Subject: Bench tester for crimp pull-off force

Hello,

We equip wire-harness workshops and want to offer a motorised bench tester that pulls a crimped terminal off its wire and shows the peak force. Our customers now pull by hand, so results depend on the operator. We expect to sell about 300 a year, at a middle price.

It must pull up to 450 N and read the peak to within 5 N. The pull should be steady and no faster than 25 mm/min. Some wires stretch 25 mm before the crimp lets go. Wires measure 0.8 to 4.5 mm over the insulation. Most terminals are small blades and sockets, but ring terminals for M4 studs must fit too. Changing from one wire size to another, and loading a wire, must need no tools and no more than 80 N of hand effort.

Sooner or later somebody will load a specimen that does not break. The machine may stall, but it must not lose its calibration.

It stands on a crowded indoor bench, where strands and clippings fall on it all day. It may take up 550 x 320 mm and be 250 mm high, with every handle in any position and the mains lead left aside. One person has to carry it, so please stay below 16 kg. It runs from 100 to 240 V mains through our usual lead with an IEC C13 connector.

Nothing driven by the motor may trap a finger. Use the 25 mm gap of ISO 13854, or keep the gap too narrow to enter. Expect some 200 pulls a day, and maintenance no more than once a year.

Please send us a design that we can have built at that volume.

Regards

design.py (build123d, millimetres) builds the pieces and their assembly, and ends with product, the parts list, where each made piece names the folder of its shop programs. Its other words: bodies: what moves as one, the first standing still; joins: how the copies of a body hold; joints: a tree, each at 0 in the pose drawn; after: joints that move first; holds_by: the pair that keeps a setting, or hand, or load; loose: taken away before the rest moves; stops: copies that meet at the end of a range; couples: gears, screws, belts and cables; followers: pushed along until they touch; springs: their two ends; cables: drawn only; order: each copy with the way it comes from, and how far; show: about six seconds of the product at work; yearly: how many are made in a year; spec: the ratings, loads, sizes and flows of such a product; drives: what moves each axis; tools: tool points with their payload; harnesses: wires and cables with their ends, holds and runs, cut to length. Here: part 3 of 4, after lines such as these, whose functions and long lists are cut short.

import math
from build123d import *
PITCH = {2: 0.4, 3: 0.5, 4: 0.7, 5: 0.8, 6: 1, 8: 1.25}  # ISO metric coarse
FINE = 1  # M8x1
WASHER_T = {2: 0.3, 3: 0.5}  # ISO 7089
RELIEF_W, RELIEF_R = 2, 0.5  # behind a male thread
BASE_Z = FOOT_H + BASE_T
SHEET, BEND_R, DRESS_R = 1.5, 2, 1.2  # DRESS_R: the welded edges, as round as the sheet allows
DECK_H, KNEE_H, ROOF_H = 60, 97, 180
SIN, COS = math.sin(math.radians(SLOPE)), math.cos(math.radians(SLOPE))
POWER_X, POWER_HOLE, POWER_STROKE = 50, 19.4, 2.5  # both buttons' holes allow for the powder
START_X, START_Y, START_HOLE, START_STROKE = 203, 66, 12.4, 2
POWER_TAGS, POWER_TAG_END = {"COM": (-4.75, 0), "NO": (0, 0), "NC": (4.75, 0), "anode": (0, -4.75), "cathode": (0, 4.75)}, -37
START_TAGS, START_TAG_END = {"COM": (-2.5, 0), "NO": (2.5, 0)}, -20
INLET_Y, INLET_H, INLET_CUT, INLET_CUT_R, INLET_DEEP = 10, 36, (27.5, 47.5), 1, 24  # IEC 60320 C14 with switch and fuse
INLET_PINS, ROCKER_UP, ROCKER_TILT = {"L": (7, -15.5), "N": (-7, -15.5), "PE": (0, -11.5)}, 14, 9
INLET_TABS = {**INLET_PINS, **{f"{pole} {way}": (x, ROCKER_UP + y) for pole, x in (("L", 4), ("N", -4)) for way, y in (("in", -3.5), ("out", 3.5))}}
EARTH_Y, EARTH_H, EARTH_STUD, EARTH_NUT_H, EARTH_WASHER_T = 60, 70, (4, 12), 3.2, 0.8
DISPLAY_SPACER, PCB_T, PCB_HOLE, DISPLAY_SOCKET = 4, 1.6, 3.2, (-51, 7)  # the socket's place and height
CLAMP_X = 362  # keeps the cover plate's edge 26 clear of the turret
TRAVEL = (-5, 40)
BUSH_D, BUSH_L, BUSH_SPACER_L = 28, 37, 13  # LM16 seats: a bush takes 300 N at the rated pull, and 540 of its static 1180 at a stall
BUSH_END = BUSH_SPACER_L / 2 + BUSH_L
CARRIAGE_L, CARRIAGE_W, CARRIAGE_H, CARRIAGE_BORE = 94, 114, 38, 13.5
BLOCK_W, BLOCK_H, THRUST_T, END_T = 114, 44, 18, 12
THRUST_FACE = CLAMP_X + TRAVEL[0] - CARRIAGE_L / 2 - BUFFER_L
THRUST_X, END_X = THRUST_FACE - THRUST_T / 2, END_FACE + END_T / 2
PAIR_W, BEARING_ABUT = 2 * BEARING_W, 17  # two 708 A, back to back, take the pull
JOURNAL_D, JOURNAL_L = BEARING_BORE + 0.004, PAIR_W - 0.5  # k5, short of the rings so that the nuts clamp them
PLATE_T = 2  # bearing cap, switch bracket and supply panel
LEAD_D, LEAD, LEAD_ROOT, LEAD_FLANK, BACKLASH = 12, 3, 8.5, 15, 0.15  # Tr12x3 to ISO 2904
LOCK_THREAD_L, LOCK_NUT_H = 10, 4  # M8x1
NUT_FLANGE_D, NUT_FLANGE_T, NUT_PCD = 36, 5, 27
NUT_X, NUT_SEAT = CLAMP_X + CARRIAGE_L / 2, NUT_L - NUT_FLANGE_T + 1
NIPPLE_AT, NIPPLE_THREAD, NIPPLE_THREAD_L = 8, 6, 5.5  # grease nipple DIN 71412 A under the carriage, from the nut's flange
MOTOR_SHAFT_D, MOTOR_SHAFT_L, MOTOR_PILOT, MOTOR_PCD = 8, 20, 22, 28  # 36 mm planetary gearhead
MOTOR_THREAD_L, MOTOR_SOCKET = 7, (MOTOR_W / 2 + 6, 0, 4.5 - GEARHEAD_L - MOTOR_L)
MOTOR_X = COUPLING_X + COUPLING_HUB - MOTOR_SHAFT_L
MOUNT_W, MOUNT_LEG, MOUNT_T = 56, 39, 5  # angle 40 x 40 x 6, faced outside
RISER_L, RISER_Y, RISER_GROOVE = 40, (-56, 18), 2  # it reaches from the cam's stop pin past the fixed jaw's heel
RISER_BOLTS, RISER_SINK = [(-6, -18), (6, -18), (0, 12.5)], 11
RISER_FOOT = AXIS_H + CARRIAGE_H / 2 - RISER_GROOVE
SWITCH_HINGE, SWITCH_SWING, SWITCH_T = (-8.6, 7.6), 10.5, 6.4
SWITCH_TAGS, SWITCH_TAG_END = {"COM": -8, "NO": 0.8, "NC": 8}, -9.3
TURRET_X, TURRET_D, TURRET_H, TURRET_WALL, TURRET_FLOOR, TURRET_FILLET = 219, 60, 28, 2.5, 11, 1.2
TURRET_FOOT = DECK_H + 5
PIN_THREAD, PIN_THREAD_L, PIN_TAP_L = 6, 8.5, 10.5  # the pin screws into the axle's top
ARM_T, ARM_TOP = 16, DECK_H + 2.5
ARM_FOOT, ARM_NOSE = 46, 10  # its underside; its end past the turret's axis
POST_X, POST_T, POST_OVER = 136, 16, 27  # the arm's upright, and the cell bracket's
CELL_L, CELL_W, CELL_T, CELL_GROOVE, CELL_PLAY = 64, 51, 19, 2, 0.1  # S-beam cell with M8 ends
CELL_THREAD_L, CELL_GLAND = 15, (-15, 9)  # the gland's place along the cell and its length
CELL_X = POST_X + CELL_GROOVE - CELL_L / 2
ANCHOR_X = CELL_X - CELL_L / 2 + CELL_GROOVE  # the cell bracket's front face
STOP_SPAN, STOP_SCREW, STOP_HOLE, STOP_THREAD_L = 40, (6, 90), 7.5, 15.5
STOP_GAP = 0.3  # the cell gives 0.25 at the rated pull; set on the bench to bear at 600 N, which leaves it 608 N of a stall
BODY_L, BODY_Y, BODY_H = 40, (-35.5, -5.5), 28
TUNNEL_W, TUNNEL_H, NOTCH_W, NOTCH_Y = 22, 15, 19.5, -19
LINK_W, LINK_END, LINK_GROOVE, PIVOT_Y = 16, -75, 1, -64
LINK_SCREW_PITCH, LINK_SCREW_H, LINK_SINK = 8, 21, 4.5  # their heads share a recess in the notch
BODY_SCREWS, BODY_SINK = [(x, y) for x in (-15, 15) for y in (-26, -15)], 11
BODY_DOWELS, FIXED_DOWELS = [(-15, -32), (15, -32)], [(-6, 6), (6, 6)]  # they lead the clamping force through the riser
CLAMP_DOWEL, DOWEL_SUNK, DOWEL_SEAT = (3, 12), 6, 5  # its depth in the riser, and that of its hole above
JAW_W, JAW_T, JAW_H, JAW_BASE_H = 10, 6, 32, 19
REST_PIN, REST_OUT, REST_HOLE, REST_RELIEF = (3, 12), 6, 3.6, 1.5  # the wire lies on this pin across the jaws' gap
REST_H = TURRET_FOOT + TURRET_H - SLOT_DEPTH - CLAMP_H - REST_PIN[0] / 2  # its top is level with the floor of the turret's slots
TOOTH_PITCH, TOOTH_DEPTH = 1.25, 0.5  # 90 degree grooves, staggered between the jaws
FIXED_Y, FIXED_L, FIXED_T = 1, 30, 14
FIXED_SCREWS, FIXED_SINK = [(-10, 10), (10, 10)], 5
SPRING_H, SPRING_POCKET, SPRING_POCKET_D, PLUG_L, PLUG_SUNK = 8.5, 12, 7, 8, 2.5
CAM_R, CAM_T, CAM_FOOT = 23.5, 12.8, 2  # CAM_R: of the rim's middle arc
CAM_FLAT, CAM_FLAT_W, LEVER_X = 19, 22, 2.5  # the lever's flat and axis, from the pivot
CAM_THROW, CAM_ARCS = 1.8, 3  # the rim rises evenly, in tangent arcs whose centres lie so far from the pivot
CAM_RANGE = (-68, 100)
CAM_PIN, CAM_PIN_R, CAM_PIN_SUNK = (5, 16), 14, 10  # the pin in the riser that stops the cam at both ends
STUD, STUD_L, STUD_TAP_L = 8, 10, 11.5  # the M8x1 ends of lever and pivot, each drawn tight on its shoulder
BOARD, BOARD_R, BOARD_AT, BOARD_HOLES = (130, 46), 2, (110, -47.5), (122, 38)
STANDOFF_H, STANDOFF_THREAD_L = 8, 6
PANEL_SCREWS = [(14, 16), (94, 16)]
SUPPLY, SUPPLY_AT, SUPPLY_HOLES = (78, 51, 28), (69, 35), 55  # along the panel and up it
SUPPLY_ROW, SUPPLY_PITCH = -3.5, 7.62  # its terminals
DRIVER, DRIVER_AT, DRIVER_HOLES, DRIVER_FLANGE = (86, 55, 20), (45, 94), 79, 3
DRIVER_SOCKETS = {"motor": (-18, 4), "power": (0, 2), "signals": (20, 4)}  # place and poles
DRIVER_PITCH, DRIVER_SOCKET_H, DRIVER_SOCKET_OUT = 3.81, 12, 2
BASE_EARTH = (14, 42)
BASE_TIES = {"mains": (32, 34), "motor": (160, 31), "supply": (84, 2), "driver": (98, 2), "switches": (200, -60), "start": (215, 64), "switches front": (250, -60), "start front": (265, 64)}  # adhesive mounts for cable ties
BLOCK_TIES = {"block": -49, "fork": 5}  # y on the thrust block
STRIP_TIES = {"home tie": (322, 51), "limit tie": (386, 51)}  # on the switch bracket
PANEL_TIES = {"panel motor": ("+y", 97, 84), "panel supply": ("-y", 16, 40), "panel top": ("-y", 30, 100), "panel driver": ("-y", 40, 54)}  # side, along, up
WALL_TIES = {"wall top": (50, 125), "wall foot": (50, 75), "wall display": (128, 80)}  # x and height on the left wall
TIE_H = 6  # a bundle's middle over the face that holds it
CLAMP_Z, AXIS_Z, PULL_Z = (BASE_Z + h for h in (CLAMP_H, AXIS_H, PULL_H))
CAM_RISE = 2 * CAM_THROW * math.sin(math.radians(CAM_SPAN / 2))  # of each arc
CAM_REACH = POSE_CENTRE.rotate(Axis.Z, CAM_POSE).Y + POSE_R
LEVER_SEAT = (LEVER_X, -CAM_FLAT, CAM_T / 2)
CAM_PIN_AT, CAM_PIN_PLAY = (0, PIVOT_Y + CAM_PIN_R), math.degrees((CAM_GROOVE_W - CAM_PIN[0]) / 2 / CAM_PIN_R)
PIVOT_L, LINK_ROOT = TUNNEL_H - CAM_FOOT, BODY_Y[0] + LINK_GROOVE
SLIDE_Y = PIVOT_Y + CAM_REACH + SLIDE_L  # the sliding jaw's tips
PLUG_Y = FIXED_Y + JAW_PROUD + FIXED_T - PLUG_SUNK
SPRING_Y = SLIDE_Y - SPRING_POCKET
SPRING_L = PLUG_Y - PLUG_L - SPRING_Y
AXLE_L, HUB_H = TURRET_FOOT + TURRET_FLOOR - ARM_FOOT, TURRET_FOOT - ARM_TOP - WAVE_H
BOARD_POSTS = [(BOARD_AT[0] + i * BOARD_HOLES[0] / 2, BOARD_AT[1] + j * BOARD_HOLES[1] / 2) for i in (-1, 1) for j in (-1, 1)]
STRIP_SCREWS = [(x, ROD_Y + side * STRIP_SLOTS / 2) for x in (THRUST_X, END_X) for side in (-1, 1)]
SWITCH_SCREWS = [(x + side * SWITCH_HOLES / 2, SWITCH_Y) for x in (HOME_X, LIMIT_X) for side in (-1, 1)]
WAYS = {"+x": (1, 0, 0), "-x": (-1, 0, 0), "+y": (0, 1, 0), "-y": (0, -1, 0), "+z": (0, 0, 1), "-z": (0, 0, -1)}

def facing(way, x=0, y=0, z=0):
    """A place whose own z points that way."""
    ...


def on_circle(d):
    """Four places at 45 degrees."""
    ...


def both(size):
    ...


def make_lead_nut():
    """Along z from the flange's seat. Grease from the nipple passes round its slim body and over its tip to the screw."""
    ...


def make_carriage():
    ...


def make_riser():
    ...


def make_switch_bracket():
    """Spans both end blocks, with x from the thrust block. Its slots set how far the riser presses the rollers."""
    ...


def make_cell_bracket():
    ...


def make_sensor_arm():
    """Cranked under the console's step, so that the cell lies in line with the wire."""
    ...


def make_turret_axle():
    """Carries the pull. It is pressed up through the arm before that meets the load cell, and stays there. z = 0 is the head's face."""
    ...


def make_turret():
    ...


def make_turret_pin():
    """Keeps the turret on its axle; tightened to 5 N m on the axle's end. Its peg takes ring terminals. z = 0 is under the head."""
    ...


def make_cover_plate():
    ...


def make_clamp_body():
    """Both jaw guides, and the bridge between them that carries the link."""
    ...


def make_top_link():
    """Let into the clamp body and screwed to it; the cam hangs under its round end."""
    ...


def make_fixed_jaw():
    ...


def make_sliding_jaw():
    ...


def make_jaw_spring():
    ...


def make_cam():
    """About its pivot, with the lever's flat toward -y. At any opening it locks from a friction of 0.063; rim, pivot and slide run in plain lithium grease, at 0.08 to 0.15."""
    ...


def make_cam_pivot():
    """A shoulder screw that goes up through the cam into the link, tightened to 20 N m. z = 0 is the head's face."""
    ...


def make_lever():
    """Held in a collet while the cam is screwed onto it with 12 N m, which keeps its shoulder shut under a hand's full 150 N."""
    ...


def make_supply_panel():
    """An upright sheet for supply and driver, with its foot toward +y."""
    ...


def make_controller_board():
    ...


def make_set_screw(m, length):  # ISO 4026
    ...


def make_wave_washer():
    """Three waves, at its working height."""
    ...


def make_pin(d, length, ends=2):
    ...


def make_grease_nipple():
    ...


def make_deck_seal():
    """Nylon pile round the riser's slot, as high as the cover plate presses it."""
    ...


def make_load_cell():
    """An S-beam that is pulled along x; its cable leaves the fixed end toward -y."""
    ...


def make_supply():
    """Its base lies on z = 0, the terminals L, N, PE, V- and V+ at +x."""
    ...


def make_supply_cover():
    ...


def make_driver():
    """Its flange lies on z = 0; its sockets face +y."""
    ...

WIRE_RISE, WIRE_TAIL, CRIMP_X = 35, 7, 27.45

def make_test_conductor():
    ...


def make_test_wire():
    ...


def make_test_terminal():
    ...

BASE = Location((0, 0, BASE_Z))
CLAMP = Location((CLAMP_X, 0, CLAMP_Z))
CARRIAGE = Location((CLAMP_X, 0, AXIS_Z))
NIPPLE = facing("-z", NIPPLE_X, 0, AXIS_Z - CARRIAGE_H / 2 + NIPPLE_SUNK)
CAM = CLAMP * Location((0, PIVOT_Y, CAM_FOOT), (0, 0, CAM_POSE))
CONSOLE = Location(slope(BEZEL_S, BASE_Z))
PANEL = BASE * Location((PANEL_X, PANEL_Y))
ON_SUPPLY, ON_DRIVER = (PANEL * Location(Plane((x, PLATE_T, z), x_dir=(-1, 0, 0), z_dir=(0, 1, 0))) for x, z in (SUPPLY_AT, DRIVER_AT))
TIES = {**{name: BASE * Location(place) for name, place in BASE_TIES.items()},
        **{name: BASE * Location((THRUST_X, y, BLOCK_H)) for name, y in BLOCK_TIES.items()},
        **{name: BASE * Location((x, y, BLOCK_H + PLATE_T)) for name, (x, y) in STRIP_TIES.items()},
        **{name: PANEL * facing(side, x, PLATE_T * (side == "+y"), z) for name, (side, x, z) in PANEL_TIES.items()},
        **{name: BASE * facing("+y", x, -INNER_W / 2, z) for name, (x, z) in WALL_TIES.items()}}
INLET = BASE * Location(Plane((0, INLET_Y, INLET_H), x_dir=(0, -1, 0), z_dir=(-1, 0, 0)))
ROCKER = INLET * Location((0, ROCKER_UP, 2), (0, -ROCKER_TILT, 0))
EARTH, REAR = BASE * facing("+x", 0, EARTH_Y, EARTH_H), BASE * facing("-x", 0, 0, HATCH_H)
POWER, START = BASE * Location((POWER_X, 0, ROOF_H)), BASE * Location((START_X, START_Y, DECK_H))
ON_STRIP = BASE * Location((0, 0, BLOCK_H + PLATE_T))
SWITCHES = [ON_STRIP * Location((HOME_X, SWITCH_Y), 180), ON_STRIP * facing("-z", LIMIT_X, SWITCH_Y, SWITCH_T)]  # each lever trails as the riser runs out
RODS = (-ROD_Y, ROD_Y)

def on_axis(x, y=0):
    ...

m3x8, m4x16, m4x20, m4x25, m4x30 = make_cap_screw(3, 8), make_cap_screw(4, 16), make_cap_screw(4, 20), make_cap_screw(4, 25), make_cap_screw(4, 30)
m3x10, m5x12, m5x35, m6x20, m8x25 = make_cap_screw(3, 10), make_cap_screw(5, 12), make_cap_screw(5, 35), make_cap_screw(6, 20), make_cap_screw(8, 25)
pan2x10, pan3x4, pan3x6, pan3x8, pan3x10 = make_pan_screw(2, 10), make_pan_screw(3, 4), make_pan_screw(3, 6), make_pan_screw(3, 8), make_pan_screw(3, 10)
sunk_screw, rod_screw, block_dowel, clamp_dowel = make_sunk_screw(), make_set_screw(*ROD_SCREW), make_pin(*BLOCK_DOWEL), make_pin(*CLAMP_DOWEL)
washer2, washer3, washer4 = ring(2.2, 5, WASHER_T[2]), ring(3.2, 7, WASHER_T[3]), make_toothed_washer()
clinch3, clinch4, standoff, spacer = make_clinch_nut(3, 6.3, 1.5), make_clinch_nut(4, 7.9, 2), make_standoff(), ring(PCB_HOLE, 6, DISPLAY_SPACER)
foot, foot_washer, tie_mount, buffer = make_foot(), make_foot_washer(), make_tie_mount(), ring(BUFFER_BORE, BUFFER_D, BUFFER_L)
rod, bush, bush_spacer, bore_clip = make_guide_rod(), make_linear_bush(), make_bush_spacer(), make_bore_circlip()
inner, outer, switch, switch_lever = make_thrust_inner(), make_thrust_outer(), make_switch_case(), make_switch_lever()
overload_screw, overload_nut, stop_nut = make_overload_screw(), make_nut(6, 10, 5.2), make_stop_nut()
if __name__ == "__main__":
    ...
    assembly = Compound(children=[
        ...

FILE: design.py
        *[on_axis(MOTOR_X + MOUNT_T) * Location(p) * m3x10 for p in on_circle(MOTOR_PCD)],  # Motor screw
        CARRIAGE * make_carriage(),  # Carriage-1
        *[on_axis(CLAMP_X + x, y) * bush for x in (-BUSH_END, BUSH_SPACER_L / 2) for y in RODS],  # Linear bush
        *[on_axis(CLAMP_X - BUSH_SPACER_L / 2, y) * bush_spacer for y in RODS],  # Bush spacer
        *[CARRIAGE * facing(way, x, y) * bore_clip for way, x in (("-x", -BUSH_END), ("+x", BUSH_END)) for y in RODS],  # Bore circlip
        on_axis(NUT_X) * make_lead_nut(),  # Lead nut-1
        *[on_axis(NUT_X + NUT_FLANGE_T) * Location(p) * m4x16 for p in on_circle(NUT_PCD)],  # Lead nut screw
        NIPPLE * make_grease_nipple(),  # Grease nipple-1
        BASE * Location((CLAMP_X, 0, RISER_FOOT)) * make_riser(),  # Riser-1
        *[CARRIAGE * facing("-z", x, y, RISER_SINK - CARRIAGE_H / 2) * m5x35 for x, y in RISER_BOLTS],  # Riser bolt
        BASE * Location((THRUST_X, 0, BLOCK_H)) * make_switch_bracket(),  # Switch bracket-1
        *[ON_STRIP * Location(p) * washer3 for p in STRIP_SCREWS],  # Switch bracket washer
        *[ON_STRIP * Location((x, y, WASHER_T[3])) * m3x8 for x, y in STRIP_SCREWS],  # Switch bracket screw
        *[place * switch for place in SWITCHES],  # Limit switch
        *[place * switch_lever for place in SWITCHES],  # Limit switch lever
        *[ON_STRIP * Location((x, y, SWITCH_T)) * washer2 for x, y in SWITCH_SCREWS],  # Limit switch washer
        *[ON_STRIP * Location((x, y, SWITCH_T + WASHER_T[2])) * pan2x10 for x, y in SWITCH_SCREWS],  # Limit switch screw

        BASE * Location((ANCHOR_X, 0)) * make_cell_bracket(),  # Cell bracket-1
        Location((CELL_X, 0, PULL_Z)) * make_load_cell(),  # Load cell-1
        *[facing(way, x, 0, PULL_Z) * m8x25 for way, x in (("-x", ANCHOR_X - POST_T), ("+x", POST_X + POST_T))],  # Cell bolt
        BASE * Location((POST_X, 0, ARM_FOOT)) * make_sensor_arm(),  # Sensor arm-1
        *[facing("-x", ANCHOR_X - POST_T - STOP_GAP, 0, PULL_Z + z) * overload_screw for z in both(STOP_SPAN)],  # Overload screw
        *[facing("+x", ANCHOR_X + STOP_GAP, 0, PULL_Z + z) * stop_nut for z in both(STOP_SPAN)],  # Overload stop nut
        *[facing("-x", POST_X, 0, PULL_Z + z) * overload_nut for z in both(STOP_SPAN)],  # Overload lock nut
        BASE * Location((TURRET_X, 0, ARM_FOOT)) * make_turret_axle(),  # Turret axle-1
        BASE * Location((TURRET_X, 0, ARM_TOP)) * make_wave_washer(),  # Wave washer-1
        BASE * Location((TURRET_X, 0, TURRET_FOOT)) * make_turret(),  # Turret-1
        BASE * Location((TURRET_X, 0, TURRET_FOOT + TURRET_FLOOR)) * make_turret_pin(),  # Turret pin-1

        BASE * Location((CLAMP_X + sum(TRAVEL) / 2, sum(RISER_Y) / 2, DECK_H)) * make_deck_seal(),  # Deck seal-1
        CLAMP * Location((0, 0, -SHEET)) * make_cover_plate(),  # Cover plate-1
        CLAMP * make_clamp_body(),  # Clamp body-1
        *[CLAMP * Location((x, y, BODY_H - BODY_SINK)) * m4x30 for x, y in BODY_SCREWS],  # Clamp body screw
        *[CLAMP * Location((x, y, -SHEET - DOWEL_SUNK)) * clamp_dowel for x, y in BODY_DOWELS + FIXED_DOWELS],  # Clamp dowel
        CLAMP * Location((*CAM_PIN_AT, -SHEET - CAM_PIN_SUNK)) * make_pin(*CAM_PIN),  # Cam stop pin-1
        CLAMP * make_top_link(),  # Top link-1
        *[CLAMP * facing("+y", x, NOTCH_Y - LINK_SINK, LINK_SCREW_H) * m4x20 for x in both(LINK_SCREW_PITCH)],  # Link screw
        CLAMP * Location((0, FIXED_Y)) * make_fixed_jaw(),  # Fixed jaw-1
        *[CLAMP * Location((x, y, JAW_BASE_H - FIXED_SINK)) * m4x25 for x, y in FIXED_SCREWS],  # Fixed jaw screw
        CLAMP * facing("+y", 0, FIXED_Y - REST_OUT, REST_H) * make_pin(*REST_PIN),  # Wire rest-1
        CLAMP * Location((0, SLIDE_Y)) * make_sliding_jaw(),  # Sliding jaw-1
        CLAMP * facing("+y", 0, SPRING_Y, SPRING_H) * make_jaw_spring(),  # Jaw spring-1
        CLAMP * facing("+y", 0, PLUG_Y, SPRING_H) * make_set_screw(8, PLUG_L),  # Spring plug-1
        CAM * make_cam(),  # Cam-1
        CAM * make_cam_pivot(),  # Cam pivot-1
        CAM * facing("-y", *LEVER_SEAT) * make_lever(),  # Lever-1

        PANEL * make_supply_panel(),  # Supply panel-1
        *[PANEL * Location((x, y, PLATE_T)) * clinch4 for x, y in PANEL_SCREWS],  # Panel clinch nut
        *[ON_DRIVER * facing("-z", x, 0, -PLATE_T) * clinch3 for x in both(DRIVER_HOLES)],  # Driver clinch nut
        ON_SUPPLY * make_supply(),  # Power supply-1
        ON_SUPPLY * make_supply_cover(),  # Terminal cover-1
        *[ON_SUPPLY * facing("-z", x, 0, -PLATE_T) * pan3x4 for x in both(SUPPLY_HOLES)],  # Supply screw
        ON_DRIVER * make_driver(),  # Stepper driver-1
        *[ON_DRIVER * Location((x, 0, DRIVER_FLANGE)) * pan3x8 for x in both(DRIVER_HOLES)],  # Driver screw
        BASE * Location((*BOARD_AT, STANDOFF_H)) * make_controller_board(),  # Controller board-1
        *[BASE * Location(p) * standoff for p in BOARD_POSTS],  # Standoff
        *[BASE * Location((x, y, STANDOFF_H + PCB_T)) * pan3x6 for x, y in BOARD_POSTS],  # Board screw
        *[place * tie_mount for place in TIES.values()],  # Tie mount

        Location((TURRET_X, 0, PULL_Z)) * make_test_terminal(),  # Test terminal-1
        Location((TURRET_X, 0, PULL_Z)) * make_test_wire(),  # Test wire-1
        Location((TURRET_X, 0, PULL_Z)) * make_test_conductor(),  # Test conductor-1
    ])


def copies(name, first, last=None):
    """copies("Foot", 4) is Foot-1 to Foot-4; copies("Foot", 3, 4) the last two."""
    return [f"{name}-{k}" for k in (range(first, last + 1) if last else range(1, first + 1))]


def made(name, material, finish, *threads):
    return {name: {"folder": name.lower().replace(" ", "_"), "material": material, "finish": finish, **({"threads": list(threads)} if threads else {})}}


def unit(name, material, finish, grams, *threads, **more):
    return {"bought": name, "material": material, "finish": finish, "grams": grams, **({"threads": list(threads)} if threads else {}), **more}


def thread(male, d, start, end, pitch=None):
    return {"male": male, "d": d, "pitch": pitch or PITCH[d], "from": list(start), "to": list(end)}


def put(names, way, travel, **more):
    return {"put": [names] if isinstance(names, str) else names, "from": list(WAYS.get(way, way)), "travel": travel, **more}

def spot(place, x=0, y=0, z=0):
    """A point of a placed piece, in the product's frame."""
    return [round(v, 2) for v in (place * Location((x, y, z))).position]


def inlet_tab(name, **more):
    return {"on": "Mains inlet-1", "by": "spade 4.8", "at": spot(INLET, *INLET_TABS[name], -INLET_DEEP - 2), "out": [1, 0, 0], **more}


def supply_screw(pole):
    return {"on": "Power supply-1", "by": "fork", "at": SUPPLY_SCREWS[pole], "out": [-1, 0, 0], "row": [0, 1, 0]}


def mounts(*names):
    return [f"Tie mount-{list(TIES).index(name) + 1}" for name in names]


def ties(along):
    """The holds at the mounts named, each with the way that the bundle runs there."""
    return {name: {"tie": mounts(name)[0], "at": spot(TIES[name], z=TIE_H), "along": list(WAYS[way])} for name, way in along.items()}


def board_plug(reference, **more):
    return {"board": "Controller board-1", "ref": reference, **more}


def driver_plug(socket):
    x, poles = DRIVER_SOCKETS[socket]
    return {"on": "Stepper driver-1", "by": f"pluggable {DRIVER_PITCH} {poles}", "at": spot(ON_DRIVER, x, DRIVER[1] / 2 + DRIVER_SOCKET_OUT, DRIVER_SOCKET_H),
            "out": [0, 0, 1], "row": [1, 0, 0], "keyed": "coding pins"}


def switch_tags(number):
    """COM and NC of a limit switch."""
    place = SWITCHES[number - 1]
    return {"on": f"Limit switch-{number}", "by": "solder", "at": spot(place, 0, SWITCH_TAG_END, SWITCH_T / 2), "out": [0, 1, 0],
            "pins": {pin: spot(place, SWITCH_TAGS[pin], SWITCH_TAG_END, SWITCH_T / 2) for pin in ("COM", "NC")}}


def button_tags(copy, place, tags, z, by):
    return {"on": copy, "by": by, "at": spot(place, z=z), "out": [0, 0, -1], "pins": {pin: spot(place, x, y, z) for pin, (x, y) in tags.items()}}


def lead(name, after, net, wire, first, second, length, *through):
    """A harness of one wire."""
    return {"name": name, "after": after, "ends": {"a": first, "b": second}, "runs": [["a", length, *through, "b"]], "wires": [[net, "a.1", "b.1", wire, 0.5]]}


def group(name, first, *steps):
    return {"group": name, "steps": [{"put": [first] if isinstance(first, str) else first}, *steps]}


ALUMINIUM, STAINLESS = "aluminium 6061-T6", "stainless steel 304"
WHITE, BRUSHED, SATIN = "#e4e4e2 paint", "#8c8a88 stainless steel", "#b4b4b4 nickel"
MOTOR = "NEMA 17 stepper motor 42 x 40, 1.2 A, with planetary gearbox 13.7:1, 3 N m, D shaft 8"
THRUST_BEARING = "angular contact ball bearing 708 A, 8 x 22 x 7, 30 degrees, ground for pairing"
MICROSWITCH = "roller lever microswitch 20 x 10, changeover, 5 A, solder tags"
DISPLAY = "serial touch display module 4.3 inch, 5 V 1.5 W"
POWER_UNIT = "panel push button 19 mm, latching, flush, 5 A, ring lit blue 24 V"
START_UNIT = "panel push button 12 mm, momentary, green domed cap, 1 A"
INLET_UNIT = "IEC appliance inlet with switch and fuse, C14, 10 A, snap-in, 1.5 mm"
SUPPLY_UNIT = "enclosed power supply 24 V 25 W, 1.1 A, 78 x 51 x 28"
FOOT_UNIT = "rubber foot 25 x 20, screw hole M5, 14 kg"
WIRE_UNIT = "specimen wire 0.5 mm2, silicone insulated"
OUT, IN = (SIN, 0, COS), (-SIN, 0, -COS)  # square to the slope
JAW_RANGE = [round(CAM_R - CAM_ARCS * CAM_RISE / 2 - CAM_REACH, 2), round(FIXED_Y - SLIDE_Y + 2 * TOOTH_DEPTH - TOOTH_PITCH / 2, 2)]  # from the open cam to where the teeth mesh
SWITCH_PIVOTS = [spot(place, *SWITCH_HINGE, SWITCH_T / 2) for place in SWITCHES]
RATED = 500  # newtons
SUPPLY_SCREWS = {pole: spot(ON_SUPPLY, SUPPLY[0] / 2 - 7, SUPPLY_ROW + (2 - k) * SUPPLY_PITCH, SUPPLY[2] - 13) for k, pole in enumerate(("V+", "V-", "PE", "N", "L"))}
ROUND_PANEL = spot(PANEL, -TIE_H, 0, PANEL_TIES["panel supply"][2])  # the 24 V pair stands off the sheet's edge
DISPLAY_LOOP = spot(TIES["wall display"], 30, 25, 2 * TIE_H)  # its slack hangs away from the load cell's lead
START_LOOP = spot(TIES["start"], -50, -14, TIE_H)  # slack to lift the housing by a hand's width and unplug the button
LIVE, NEUTRAL, PE = "0.75 mm2 brown", "0.75 mm2 blue", "0.75 mm2 green-yellow"

product = {
    "name": "Motorised terminal pull-out force tester, 500 N",
    "yearly": 300,
    "pieces": {
        **made("Base plate", "mild steel S235", SATIN),
        **made("Grease cover", STAINLESS, BRUSHED),
        **made("Shell", "steel DC01", WHITE),
        **made("Front panel", "steel DC01", WHITE),
        **made("Rear wall", "steel DC01", WHITE),
        **made("Rear cover", STAINLESS, BRUSHED),
        **made("Bezel", STAINLESS, BRUSHED),
        **made("Thrust block", ALUMINIUM, "aluminium"),
        **made("End block", ALUMINIUM, "aluminium"),
        **made("Bearing cap", STAINLESS, "stainless steel"),
        **made("Guide rod", "hardened shaft steel", "ground steel"),
        **made("Lead screw", "steel C45", "steel", thread(True, 8, (0, 0, -JOURNAL_L - RELIEF_W), (0, 0, -PAIR_W - LOCK_THREAD_L), FINE)),
        **made("Lead nut", "brass C360", "brass"),
        **made("Carriage", ALUMINIUM, "aluminium"),
        **made("Bush spacer", ALUMINIUM, "aluminium"),
        **made("Riser", ALUMINIUM, "aluminium"),
        **made("Motor bracket", ALUMINIUM, "aluminium"),
        **made("Switch bracket", STAINLESS, "stainless steel"),
        **made("Cell bracket", "mild steel S235", SATIN),
        **made("Sensor arm", "steel C45", SATIN),
        **made("Turret axle", "alloy steel 42CrMo4", "steel", thread(False, PIN_THREAD, (0, 0, AXLE_L), (0, 0, AXLE_L - PIN_TAP_L))),
        **made("Turret", "alloy steel 42CrMo4", "chrome"),
        **made("Turret pin", "alloy steel 42CrMo4", SATIN, thread(True, PIN_THREAD, (0, 0, -RELIEF_W), (0, 0, -PIN_THREAD_L))),
        **made("Cover plate", STAINLESS, BRUSHED),
        **made("Clamp body", "steel C45", SATIN),
        **made("Top link", "steel C45", SATIN, thread(False, STUD, (0, PIVOT_Y, TUNNEL_H), (0, PIVOT_Y, TUNNEL_H + STUD_L), FINE)),
        **made("Fixed jaw", "tool steel O1", SATIN),
        **made("Sliding jaw", "tool steel O1", SATIN),
        **made("Jaw spring", "spring steel", "steel"),
        **made("Cam", "case-hardening steel 16MnCr5", SATIN, thread(False, STUD, LEVER_SEAT, (LEVER_X, STUD_TAP_L - CAM_FLAT, CAM_T / 2), FINE)),
        **made("Cam pivot", "alloy steel 42CrMo4", SATIN, thread(True, STUD, (0, 0, PIVOT_L + RELIEF_W), (0, 0, PIVOT_L + STUD_L), FINE)),
        **made("Lever", "alloy steel 42CrMo4", "chrome", thread(True, STUD, (0, 0, -RELIEF_W), (0, 0, -STUD_L), FINE)),
        **made("Supply panel", "galvanised steel DX51D", "zinc steel"),
        **made("Controller board", "FR4", "green plastic"),

        "Motor": unit(MOTOR, "steel", "blackened steel", 490, *[thread(False, 3, (x, y, 0), (x, y, -MOTOR_THREAD_L)) for x, y in on_circle(MOTOR_PCD)]),
        "Motor shaft": unit(MOTOR, "steel", "steel", 12),
        "Coupling": unit("bellows coupling 2 N m, 25 x 32, clamp hubs bored 8 and 6", "aluminium", "aluminium", 30),
        "Thrust bearing inner ring": unit(THRUST_BEARING, "bearing steel", "ground steel", 6),
        "Thrust bearing outer ring": unit(THRUST_BEARING, "bearing steel", "ground steel", 6),
        "Linear bush": unit("linear ball bush 16 x 28 x 37, standard, 774 N", "bearing steel", "ground steel", 69),
        "Bore circlip": unit("bore circlip DIN 472 28 x 1.2, groove 29.4 x 1.3", "spring steel", "blackened steel", 1.8, flexible=True),
        "Shaft circlip": unit("shaft circlip DIN 471 8 x 0.8, groove 7.6 x 0.9", "spring steel", "blackened steel", 0.2, flexible=True),
        "Grease nipple": unit("grease nipple M6, DIN 71412 A, straight", "zinc steel", "zinc steel", 3.1, thread(True, NIPPLE_THREAD, (0, 0, -NIPPLE_THREAD_L), (0, 0, 0))),
        "Buffer": unit("polyurethane buffer ring 35 x 12, push fit on a 16 rod, 90 Shore A", "rubber PU", "#c9902c rubber", 11),
        "Load cell": unit("S-beam load cell 50 kg, 64 x 51 x 19, M8, 350 ohm, 2 mV/V", "alloy steel", "nickel", 380,
                          *[thread(False, 8, (s * CELL_L / 2, 0, 0), (s * (CELL_L / 2 - CELL_THREAD_L), 0, 0)) for s in (-1, 1)]),
        "Limit switch": unit(MICROSWITCH, "pbt", "black plastic", 1.6),
        "Limit switch lever": unit(MICROSWITCH, "stainless steel 301", "stainless steel", 0.25),
        "Display board": unit(DISPLAY, "FR4", "green plastic", 45),
        "Display frame": unit(DISPLAY, "pc", "black plastic", 15),
        "Display panel": unit(DISPLAY, "glass", "#4a72e0 plastic", 50),
        "Power switch": unit(POWER_UNIT, STAINLESS, "stainless steel", 21, thread(True, 19, (0, 0, 0), (0, 0, -16), 1)),
        "Power lamp ring": unit(POWER_UNIT, "pc", "#2a86f0 plastic", 0.2),
        "Power button": unit(POWER_UNIT, STAINLESS, "stainless steel", 3.6),
        "Power switch nut": unit(POWER_UNIT, "brass", "nickel", 4.2, thread(False, 19, (0, 0, 0), (0, 0, 3), 1)),
        "Start switch": unit(START_UNIT, "pa6", "black plastic", 3, thread(True, 12, (0, 0, 0), (0, 0, -9), 0.75)),
        "Start button": unit(START_UNIT, "pc", "#12863e plastic", 0.8),
        "Start switch nut": unit(START_UNIT, "brass", "nickel", 1, thread(False, 12, (0, 0, 0), (0, 0, 2), 0.75)),
        "Mains inlet": unit(INLET_UNIT, "pa6", "black plastic", 27),
        "Mains rocker": unit(INLET_UNIT, "pc", "red plastic", 1.5),
        "Power supply": unit(SUPPLY_UNIT, "aluminium", "aluminium", 170, *[thread(False, 3, (x, 0, 0), (x, 0, 2)) for x in both(SUPPLY_HOLES)]),
        "Terminal cover": unit(SUPPLY_UNIT, "pc", "clear", 1),
        "Stepper driver": unit("microstep driver module 18 to 30 V, 0.3 to 2.2 A, step and direction, 86 x 55 x 20", "aluminium", "black paint", 90),
        "Standoff": unit("brass board standoff M3 x 8, male and female", "brass", "brass", 1.8,
                         thread(True, 3, (0, 0, -0.75), (0, 0, -STANDOFF_THREAD_L)), thread(False, 3, (0, 0, STANDOFF_H), (0, 0, STANDOFF_H - STANDOFF_THREAD_L))),
        "Display spacer": unit("nylon spacer sleeve 3.2 x 6 x 4", "pa6", "white plastic", 0.1),
        "Tie mount": unit("self-adhesive cable tie mount 12.5 x 12.5, four-way", "pa6", "white plastic", 0.3),
        "Deck seal": unit("self-adhesive nylon pile 1 mm, cut to a frame 105 x 91, 6 wide", "pa6", "black plastic", 1, flexible=True),
        "Foot": unit(FOOT_UNIT, "rubber", "black rubber", 8.5),
        "Foot washer": unit(FOOT_UNIT, "zinc steel", "zinc steel", 0.8),

        # Socket screws are of class 10.9. Those of feet, drive and clamp, the set screws, the lever and the cam pivot go in with removable thread lock.
        "Foot screw": {"bought": "ISO4762 M5x12"},
        "Base bolt": {"bought": "ISO4762 M6x20"},
        "Block dowel": {"bought": "ISO2338 5x16"},
        "Countersunk screw": {"bought": "ISO10642 M4x12"},
        "Grease cover screw": {"bought": "ISO7045 M3x6", "finish": "nickel"},
        "Flange clinch nut": {"bought": "CLINCH M4"},
        "Bezel clinch nut": {"bought": "CLINCH M3"},
        "Hatch clinch nut": {"bought": "CLINCH M3"},
        "Rear cover screw": {"bought": "ISO7045 M3x6", "finish": "nickel"},
        "Bezel screw": {"bought": "ISO7045 M3x6", "finish": "nickel"},
        "Display screw": {"bought": "ISO7045 M3x10", "finish": "nickel"},
        "Display nut": {"bought": "ISO4032 M3"},
        "Earth stud": {"bought": "STUD M4x12"},
        "Earth nut": {"bought": "ISO4032 M4"},  # these and the earth screw stand higher by the ring lugs under them
        "Earth washer": unit("toothed lock washer DIN 6797 A 4.3 x 8", "spring steel", "zinc steel", 0.15),
        "Earth screw": {"bought": "ISO7045 M4x8"},
        "Rod set screw": {"bought": "ISO4026 M5x10"},
        "Bearing inner ring": {"bought": "BEARING 608"},
        "Bearing outer ring": {"bought": "BEARING 608"},
        "Lock nut": {"bought": "ISO4035 M8x1"},
        "Cap screw": {"bought": "ISO4762 M3x8"},
        "Motor bracket screw": {"bought": "ISO4762 M5x12"},
        "Motor screw": {"bought": "ISO4762 M3x10"},
        "Lead nut screw": {"bought": "ISO4762 M4x16"},
        "Riser bolt": {"bought": "ISO4762 M5x35"},
        "Switch bracket washer": {"bought": "ISO7089 M3"},
        "Switch bracket screw": {"bought": "ISO4762 M3x8"},
        "Limit switch washer": {"bought": "ISO7089 M2"},
        "Limit switch screw": {"bought": "ISO7045 M2x10"},
        "Cell bolt": {"bought": "ISO4762 M8x25"},
        "Overload screw": {"bought": "ISO4017 M6x90"},
        "Overload stop nut": {"bought": "ISO7040 M6"},
        "Overload lock nut": {"bought": "ISO4032 M6"},
        "Wave washer": unit("wave spring washer 10 x 16 x 0.2, for 10 mm shaft, 30 N", "spring steel", "bright steel", 0.19, flexible=True),
        "Clamp body screw": {"bought": "ISO4762 M4x30", "finish": "nickel"},
        "Link screw": {"bought": "ISO4762 M4x20"},
        "Clamp dowel": {"bought": "ISO2338 3x12"},
        "Cam stop pin": unit("hardened dowel pin 5 m6 x 16, steel, ISO 8734", "bearing steel", "ground steel", 2.4),
        "Wire rest": {"bought": "ISO2338 3x12"},
        "Fixed jaw screw": {"bought": "ISO4762 M4x25", "finish": "nickel"},
        "Spring plug": {"bought": "ISO4026 M8x8"},
        "Panel clinch nut": {"bought": "CLINCH M4"},
        "Driver clinch nut": {"bought": "CLINCH M3"},
        "Supply screw": {"bought": "ISO7045 M3x4"},  # no longer: the supply allows 2 inside its case
        "Driver screw": {"bought": "ISO7045 M3x8"},
        "Board screw": {"bought": "ISO7045 M3x6"},

        "Test terminal": unit("specimen crimp terminal", "brass", "tin", 0.3, prop=True),
        "Test wire": unit(WIRE_UNIT, "silicone", "#1f4fc0 plastic", 0.5, prop=True),
        "Test conductor": unit(WIRE_UNIT, "copper", "tin", 0.6, prop=True, flexible=True),
    },
    "bodies": {
        "frame": ["Base plate-1"],
        "screw": ["Lead screw-1", "Coupling-1", "Motor shaft-1", "Shaft circlip-1", "Bearing inner ring-1", *copies("Thrust bearing inner ring", 2), *copies("Lock nut", 2)],
        "carriage": ["Carriage-1", *copies("Linear bush", 4), *copies("Bush spacer", 2), *copies("Bore circlip", 4), "Lead nut-1", *copies("Lead nut screw", 4),
                     "Grease nipple-1", "Riser-1", *copies("Riser bolt", 3), "Cover plate-1", "Clamp body-1", *copies("Clamp body screw", 4), *copies("Clamp dowel", 4),
                     "Top link-1", *copies("Link screw", 2), "Fixed jaw-1", *copies("Fixed jaw screw", 2), "Wire rest-1", "Spring plug-1", "Jaw spring-1",
                     "Cam pivot-1", "Cam stop pin-1"],
        "cam": ["Cam-1", "Lever-1"],
        "jaw": ["Sliding jaw-1"],
        "turret": ["Turret-1"],
        "terminal": ["Test terminal-1"],
        "specimen": ["Test wire-1", "Test conductor-1"],
        "start button": ["Start button-1"],
        "power button": ["Power button-1"],
        "rocker": ["Mains rocker-1"],
        "home lever": ["Limit switch lever-1"],
        "end lever": ["Limit switch lever-2"],
    },
    "joins": [
        ["Shell-1", "Front panel-1", "weld"], ["Shell-1", "Rear wall-1", "weld"],  # TIG, dressed flush before coating
        *[[nut, "Shell-1", "press"] for nut in copies("Flange clinch nut", 8)],
        *[[nut, "Front panel-1", "press"] for nut in copies("Bezel clinch nut", 4)],
        *[[nut, "Rear wall-1", "press"] for nut in copies("Hatch clinch nut", 4)],
        *[[nut, "Supply panel-1", "press"] for nut in copies("Panel clinch nut", 2) + copies("Driver clinch nut", 2)],
        ["Earth stud-1", "Rear wall-1", "press"], ["Mains inlet-1", "Rear wall-1", "snap"],
        *[[dowel, "Base plate-1", "press"] for dowel in copies("Block dowel", 6)],
        *[[dowel, "Riser-1", "press"] for dowel in copies("Clamp dowel", 4)],
        ["Cam stop pin-1", "Riser-1", "press"], ["Wire rest-1", "Fixed jaw-1", "press"], ["Turret axle-1", "Sensor arm-1", "press"],
        *[[buffer, rod, "press"] for buffer, rod in zip(copies("Buffer", 4), 2 * copies("Guide rod", 2))],
        *[[inner, "Lead screw-1", "press"] for inner in ("Bearing inner ring-1", *copies("Thrust bearing inner ring", 2))],
        ["Coupling-1", "Lead screw-1", "clamp"], ["Coupling-1", "Motor shaft-1", "clamp"],
        *[[mount, copy, "glue"] for copy, names in (("Base plate-1", BASE_TIES), ("Thrust block-1", BLOCK_TIES), ("Switch bracket-1", STRIP_TIES),
                                                    ("Supply panel-1", PANEL_TIES), ("Shell-1", WALL_TIES)) for mount in mounts(*names)],
        ["Power lamp ring-1", "Power switch-1", "press"],  # it comes fixed in the button
        ["Deck seal-1", "Front panel-1", "glue"],
    ],
    "joints": [
        {"name": "pull", "type": "slide", "on": "frame", "moves": "carriage", "at": [CLAMP_X, 0, AXIS_Z], "axis": [1, 0, 0], "range": list(TRAVEL)},
        {"name": "screw", "type": "hinge", "on": "frame", "moves": "screw", "at": [THRUST_FACE, 0, AXIS_Z], "axis": [1, 0, 0]},
        {"name": "cam", "type": "hinge", "on": "carriage", "moves": "cam", "at": [CLAMP_X, PIVOT_Y, CLAMP_Z + CAM_FOOT + CAM_T / 2], "axis": [0, 0, 1],
         "range": list(CAM_RANGE), "holds_by": ["Cam-1", "Sliding jaw-1"]},
        {"name": "jaw", "type": "slide", "on": "carriage", "moves": "jaw", "at": [CLAMP_X, NOTCH_Y, CLAMP_Z + SPRING_H], "axis": [0, 1, 0], "range": JAW_RANGE},
        {"name": "turret", "type": "hinge", "on": "frame", "moves": "turret", "at": [TURRET_X, 0, BASE_Z + TURRET_FOOT], "axis": [0, 0, 1], "holds_by": ["Wave washer-1", "Turret-1"]},
        # Wire and terminal are one crimped specimen, laid in from above, until the pull parts them
        {"name": "specimen", "type": "slide", "on": "carriage", "moves": "specimen", "at": [CLAMP_X, 0, PULL_Z], "axis": [1, 0, 0], "range": [0, 140], "loose": True},
        {"name": "terminal", "type": "slide", "on": "turret", "moves": "terminal", "at": [TURRET_X + CRIMP_X, 0, PULL_Z], "axis": [0, 0, 1], "range": [0, 20], "loose": True},
        {"name": "start", "type": "slide", "on": "frame", "moves": "start button", "at": spot(START), "axis": [0, 0, -1], "range": [0, START_STROKE]},
        {"name": "power", "type": "slide", "on": "frame", "moves": "power button", "at": spot(POWER), "axis": [0, 0, -1], "range": [0, POWER_STROKE]},
        {"name": "mains", "type": "hinge", "on": "frame", "moves": "rocker", "at": spot(ROCKER), "axis": [0, 0, 1], "range": [0, 2 * ROCKER_TILT]},
        {"name": "home switch", "type": "hinge", "on": "frame", "moves": "home lever", "at": SWITCH_PIVOTS[0], "axis": [0, 0, -1], "range": [0, SWITCH_SWING]},
        {"name": "end switch", "type": "hinge", "on": "frame", "moves": "end lever", "at": SWITCH_PIVOTS[1], "axis": [0, 0, 1], "range": [0, SWITCH_SWING]},
    ],
    "stops": [
        {"joint": "pull", "at": TRAVEL[0], "between": ["Carriage-1", "Buffer-1"]},
        {"joint": "pull", "at": TRAVEL[1], "between": ["Carriage-1", "Buffer-3"]},
        *[{"joint": "cam", "at": end, "between": ["Cam-1", "Cam stop pin-1"]} for end in CAM_RANGE],
        {"joint": "jaw", "at": JAW_RANGE[1], "between": ["Sliding jaw-1", "Fixed jaw-1"]},
    ],
    "couples": [{"follows": "screw", "drive": "pull", "ratio": -360 / LEAD, "between": ["Lead screw-1", "Lead nut-1"]}],
    "followers": [
        {"joint": "jaw", "between": ["Sliding jaw-1", "Cam-1"], "toward": -1},
        {"joint": "home switch", "between": ["Limit switch lever-1", "Riser-1"], "toward": -1},
        {"joint": "end switch", "between": ["Limit switch lever-2", "Riser-1"], "toward": -1},
    ],
    "springs": [{"copy": "Jaw spring-1", "from": ["jaw", [CLAMP_X, SPRING_Y, CLAMP_Z + SPRING_H]], "to": ["carriage", [CLAMP_X, SPRING_Y + SPRING_L, CLAMP_Z + SPRING_H]]}],
    # Tr12x3 at a friction of 0.15 takes 0.66 N m for 500 N. The driver, set to 0.3 A, holds the gearhead to 0.96 N m; the coupling bears 2.
    # That gives the rated force, and the peak on fresh grease, at a friction of 0.1.
    # The speed is that of the return, 200 mm/min; a test runs at 10 mm/min.
    "drives": [{"joint": "pull", "by": ["Motor-1", "Motor shaft-1"], "rated": 720, "peak": 900, "speed": 3.3, "brake": False}],
    "tools": [{"on": "Fixed jaw-1", "at": [CLAMP_X, FIXED_Y, PULL_Z], "payload_kg": 0.1}],
    # Mains 100 to 240 V, 0.5 A: inlet, T1A fuse and two-pole rocker to the supply's L and N, 0.75 mm2.
    # Earth: inlet to the stud on the rear wall, on to the base's screw and the supply's PE, 0.75 mm2.
    # 24 V, 1.1 A: supply to the controller's 1.5 A fuse, AWG20; through the power button (which cuts the drive) to ring lamp, converter and stepper driver, AWG22.
    # 5 V, 0.5 A, from the controller's converter: logic, bridge and display (four cores with the serial lines).
    # Motor: two phases of 0.3 A from the driver, four cores AWG24 sized for the motor's 1.2 A; step, direction and enable come from the controller.
    # Load cell: screened four-core lead to the controller's bridge input. Limit switches (opening) and start button (closing): a pair each.
    "cables": [],
    "harnesses": [
        lead("Live link", "Mains inlet-1", "L", LIVE, inlet_tab("L"), inlet_tab("L in"), 45),
        lead("Neutral link", "Mains inlet-1", "N", NEUTRAL, inlet_tab("N"), inlet_tab("N in"), 45),
        lead("Inlet earth", "Mains inlet-1", "PE", PE, inlet_tab("PE"),
             {"on": "Earth stud-1", "by": "ring M4", "at": spot(EARTH, z=SHEET), "out": [0, 0, -1], "row": [1, 0, 0]}, 135),
        lead("Housing earth", "Earth screw-1", "PE", PE,
             {"on": "Earth stud-1", "by": "ring M4", "at": spot(EARTH, z=SHEET + EARTH_NUT_H), "out": [0, 0.6, -0.8], "row": [1, 0, 0], "after": "@housing"},
             {"on": "Earth screw-1", "by": "ring M4", "at": spot(BASE, *BASE_EARTH), "out": [0, 1, 0], "row": [0, 0, 1]}, 115),
        lead("Supply earth", "Earth screw-1", "PE", PE, {"on": "Earth screw-1", "by": "ring M4", "at": spot(BASE, *BASE_EARTH, EARTH_WASHER_T), "out": [1, 0, 0], "row": [0, 0, 1]}, supply_screw("PE"), 60),
        {"name": "Mains", "after": "Earth screw-1",
         "ends": {"switch L": inlet_tab("L out", after="@housing"), "switch N": inlet_tab("N out", after="@housing"), "supply L": supply_screw("L"), "supply N": supply_screw("N")},
         "holds": ties({"mains": "+y"}),  # keeps both wires off the supply panel's edge
         "runs": [[f"switch {pole}", 105, "mains", 57, f"supply {pole}"] for pole in "LN"],
         "wires": [[f"{pole}1", f"switch {pole}.1", f"supply {pole}.1", wire, 0.5] for pole, wire in (("L", LIVE), ("N", NEUTRAL))]},
        {"name": "Motor", "after": "Earth screw-1",
         "ends": {"driver": driver_plug("motor"),
                  "coils": {"on": "Motor-1", "by": "JST PH 6", "at": spot(on_axis(MOTOR_X), *MOTOR_SOCKET), "out": [0, 1, 0], "row": [0, 0, 1]}},
         "holds": ties({"motor": "+x", "panel motor": "+z"}),
         "runs": [{"via": ["coils", 59, "motor", 105, "panel motor", 80, "driver"], "cover": "twisted"}],
         "wires": [[net, f"driver.{k + 1}", f"coils.{pin}", f"AWG24 {colour}", 1.2]
                   for k, (net, pin, colour) in enumerate((("A+", 1, "black"), ("A-", 3, "green"), ("B+", 4, "red"), ("B-", 6, "blue")))]},
        {"name": "24 V", "after": "Earth screw-1",
         "ends": {"plus": supply_screw("V+"), "minus": supply_screw("V-"), "board": board_plug("J1")},
         "holds": ties({"panel supply": "+x", "supply": "-y"}),
         "runs": [*[[pole, 60, ROUND_PANEL, "panel supply"] for pole in ("plus", "minus")], {"via": ["panel supply", 68, "supply", 58, "board"], "cover": "twisted"}],
         "wires": [["+24V_IN", "plus.1", "board.1", "AWG20 red", 1.1], ["GND", "minus.1", "board.2", "AWG20 black", 1.1]]},
        {"name": "Driver", "after": "Earth screw-1",
         "ends": {"power": driver_plug("power"), "signals": driver_plug("signals"), "board": board_plug("J3")},
         "holds": ties({"panel top": "-z", "panel driver": "-z", "driver": "-y"}),
         "runs": [["power", 60, "panel top"], ["signals", 60, "panel top"], ["panel top", 50, "panel driver", 75, "driver", 52, "board"]],
         "wires": [["+24V", "board.1", "power.1", "AWG22 red", 0.8], ["GND", "board.2", "power.2", "AWG22 black", 0.8],
                   *[[net, f"board.{k + 3}", f"signals.{k + 1}", f"AWG24 {colour}", 0.04]
                     for k, (net, colour) in enumerate((("+5V", "orange"), ("STEP", "yellow"), ("DIR", "white"), ("ENABLE", "grey")))]]},
        {"name": "Load cell", "after": "Earth screw-1",
         "ends": {"cell": {"on": "Load cell-1", "by": "lead", "at": [CELL_X + CELL_GLAND[0], -CELL_W / 2 - CELL_GLAND[1], PULL_Z], "out": [0, -1, 0]}, "board": board_plug("J4")},
         "runs": [["cell", 82, "board"]],
         "cables": [{"kind": "4x0.14 screened cable", "d": 4, "from": "cell", "to": "board",  # the screen ends on the plug's fifth pin
                     "cores": [[net, str(k + 1), str(k + 1), colour, 0.015] for k, (net, colour) in enumerate((("EXC", "red"), ("SIG-", "white"), ("SIG+", "green"), ("GND", "black")))]}]},
        {"name": "Switches", "after": "Earth screw-1",
         "ends": {"board": board_plug("J6"), "button": button_tags("Start switch-1", START, START_TAGS, START_TAG_END + 5, "spade 2.8"), "home": switch_tags(1), "limit": switch_tags(2)},
         "holds": ties({"switches": "+x", "switches front": "+x", "block": "+y", "fork": "+y", "home tie": "+x", "limit tie": "+x", "start front": "-x", "start": "-x"}),
         "runs": [["board", 45, "switches", 52, "switches front", 76, "block", 55, "fork", 64, "home tie", 65, "limit tie", 40, "limit"], ["home tie", 40, "home"],
                  ["fork", 100, "start front", 52, "start", 135, START_LOOP, "button"]],
         "wires": [wire for k, (net, end, pin, colour) in enumerate((("START", "button", "NO", "green"), ("HOME", "home", "NC", "white"), ("LIMIT", "limit", "NC", "yellow")))
                   for wire in ([net, f"board.{2 * k + 1}", f"{end}.{pin}", f"AWG24 {colour}", 0.003], ["GND", f"board.{2 * k + 2}", f"{end}.COM", "AWG24 black", 0.003])]},
        {"name": "Power button", "after": mounts("wall top")[0],
         "ends": {"button": button_tags("Power switch-1", POWER, POWER_TAGS, POWER_TAG_END, "solder"), "board": board_plug("J2", after="@housing")},
         "holds": ties({"wall top": "-z", "wall foot": "-z"}),
         "runs": [["button", 100, "wall top", 52, "wall foot", 110, "board"]],
         "wires": [["+24V_BUTTON", "board.1", "button.COM", "AWG22 red", 1.1], ["+24V", "board.2", "button.NO", "AWG22 orange", 1.1],
                   ["+24V", "board.3", "button.anode", "AWG22 white", 0.015], ["GND", "board.4", "button.cathode", "AWG22 black", 0.015]]},
        {"name": "Display", "after": mounts("wall display")[0],
         "ends": {"board": board_plug("J5", after="@housing"),
                  "display": {"on": "Display board-1", "by": "JST XH 4", "at": spot(CONSOLE, DISPLAY_SOCKET[0], 0, -DISPLAY_SPACER - PCB_T - DISPLAY_SOCKET[1]),
                              "out": list(IN), "row": [-COS, 0, SIN], "keyed": "label"}},
         "holds": ties({"wall display": "+z"}),
         "runs": [["board", 110, DISPLAY_LOOP, "wall display", 100, "display"]],
         "wires": [[net, f"board.{k + 1}", f"display.{k + 1}", f"AWG24 {colour}", amps]
                   for k, (net, colour, amps) in enumerate((("+5V", "red", 0.3), ("RX>TX", "yellow", 0.01), ("TX>RX", "white", 0.01), ("GND", "black", 0.3)))]},
    ],
    "order": [
        {"put": ["Base plate-1"]},
        *[put([foot, washer], "-z", 25) for foot, washer in zip(copies("Foot", 4), copies("Foot washer", 4))],
        put(copies("Foot screw", 4), "-z", 35),
        put("Thrust block-1", "+z", 30), put(copies("Base bolt", 2), "-z", 30), put(copies("Block dowel", 2) + copies("Block dowel", 5, 6), "-z", 25),
        group("lead screw", "Lead screw-1", *[put([f"Thrust bearing inner ring-{k}", f"Thrust bearing outer ring-{k}"], "-x", 95) for k in (1, 2)],
              put("Lock nut-1", "-x", 85), put("Lock nut-2", "-x", 85)),
        put("@lead screw", "+x", 95), put("Bearing cap-1", "+x", 185), put(copies("Cap screw", 4), "+x", 20),
        put(copies("Guide rod", 2), "+x", 30), put(copies("Rod set screw", 2), "+z", 25), put(copies("Buffer", 2), "+x", 185),
        group("carriage", "Carriage-1", put(copies("Bush spacer", 2), "+x", 60),
              put(copies("Linear bush", 2), "-x", 50), put(copies("Linear bush", 3, 4), "+x", 50),
              put(copies("Bore circlip", 2), "-x", 15), put(copies("Bore circlip", 3, 4), "+x", 15),
              put("Riser-1", "+z", 20), put(copies("Riser bolt", 3), "-z", 55), put([*copies("Clamp dowel", 4), "Cam stop pin-1"], "+z", 20)),
        put("@carriage", "+x", 170), put("Grease nipple-1", "-z", 30), put("Grease cover-1", "-z", 25), put(copies("Grease cover screw", 2), "-z", 25),
        put("Lead nut-1", "+x", 81, lead=LEAD, at=[NUT_X, 0, AXIS_Z]), put(copies("Lead nut screw", 4), "+x", 25),
        put(copies("Buffer", 3, 4), "+x", 35), put("End block-1", "+x", 30),
        put(["Bearing inner ring-1", "Bearing outer ring-1"], "+x", 25), put("Shaft circlip-1", "+x", 15),
        put(copies("Base bolt", 3, 4), "-z", 30), put(copies("Block dowel", 3, 4), "-z", 25), put(copies("Rod set screw", 3, 4), "+z", 25),
        put("Coupling-1", "-x", 25),
        group("motor", "Motor bracket-1", put(["Motor-1", "Motor shaft-1"], "-x", 30), put(copies("Motor screw", 4), "+x", 30)),
        put("@motor", "-x", 30), put(copies("Motor bracket screw", 2), "+z", 45), put(mounts(*BASE_TIES), "+z", 70),
        group("switches", "Switch bracket-1", *[put([f"Limit switch-{k}", f"Limit switch lever-{k}"], "+z", 25) for k in (1, 2)],
              put(copies("Limit switch washer", 4), "+z", 20), put(copies("Limit switch screw", 4), "+z", 25)),
        put("@switches", "+z", 30), put(copies("Switch bracket washer", 4), "+z", 25), put(copies("Switch bracket screw", 4), "+z", 30),  # set with a meter, turning the screw by hand
        put(mounts(*BLOCK_TIES, *STRIP_TIES), "+z", 25),
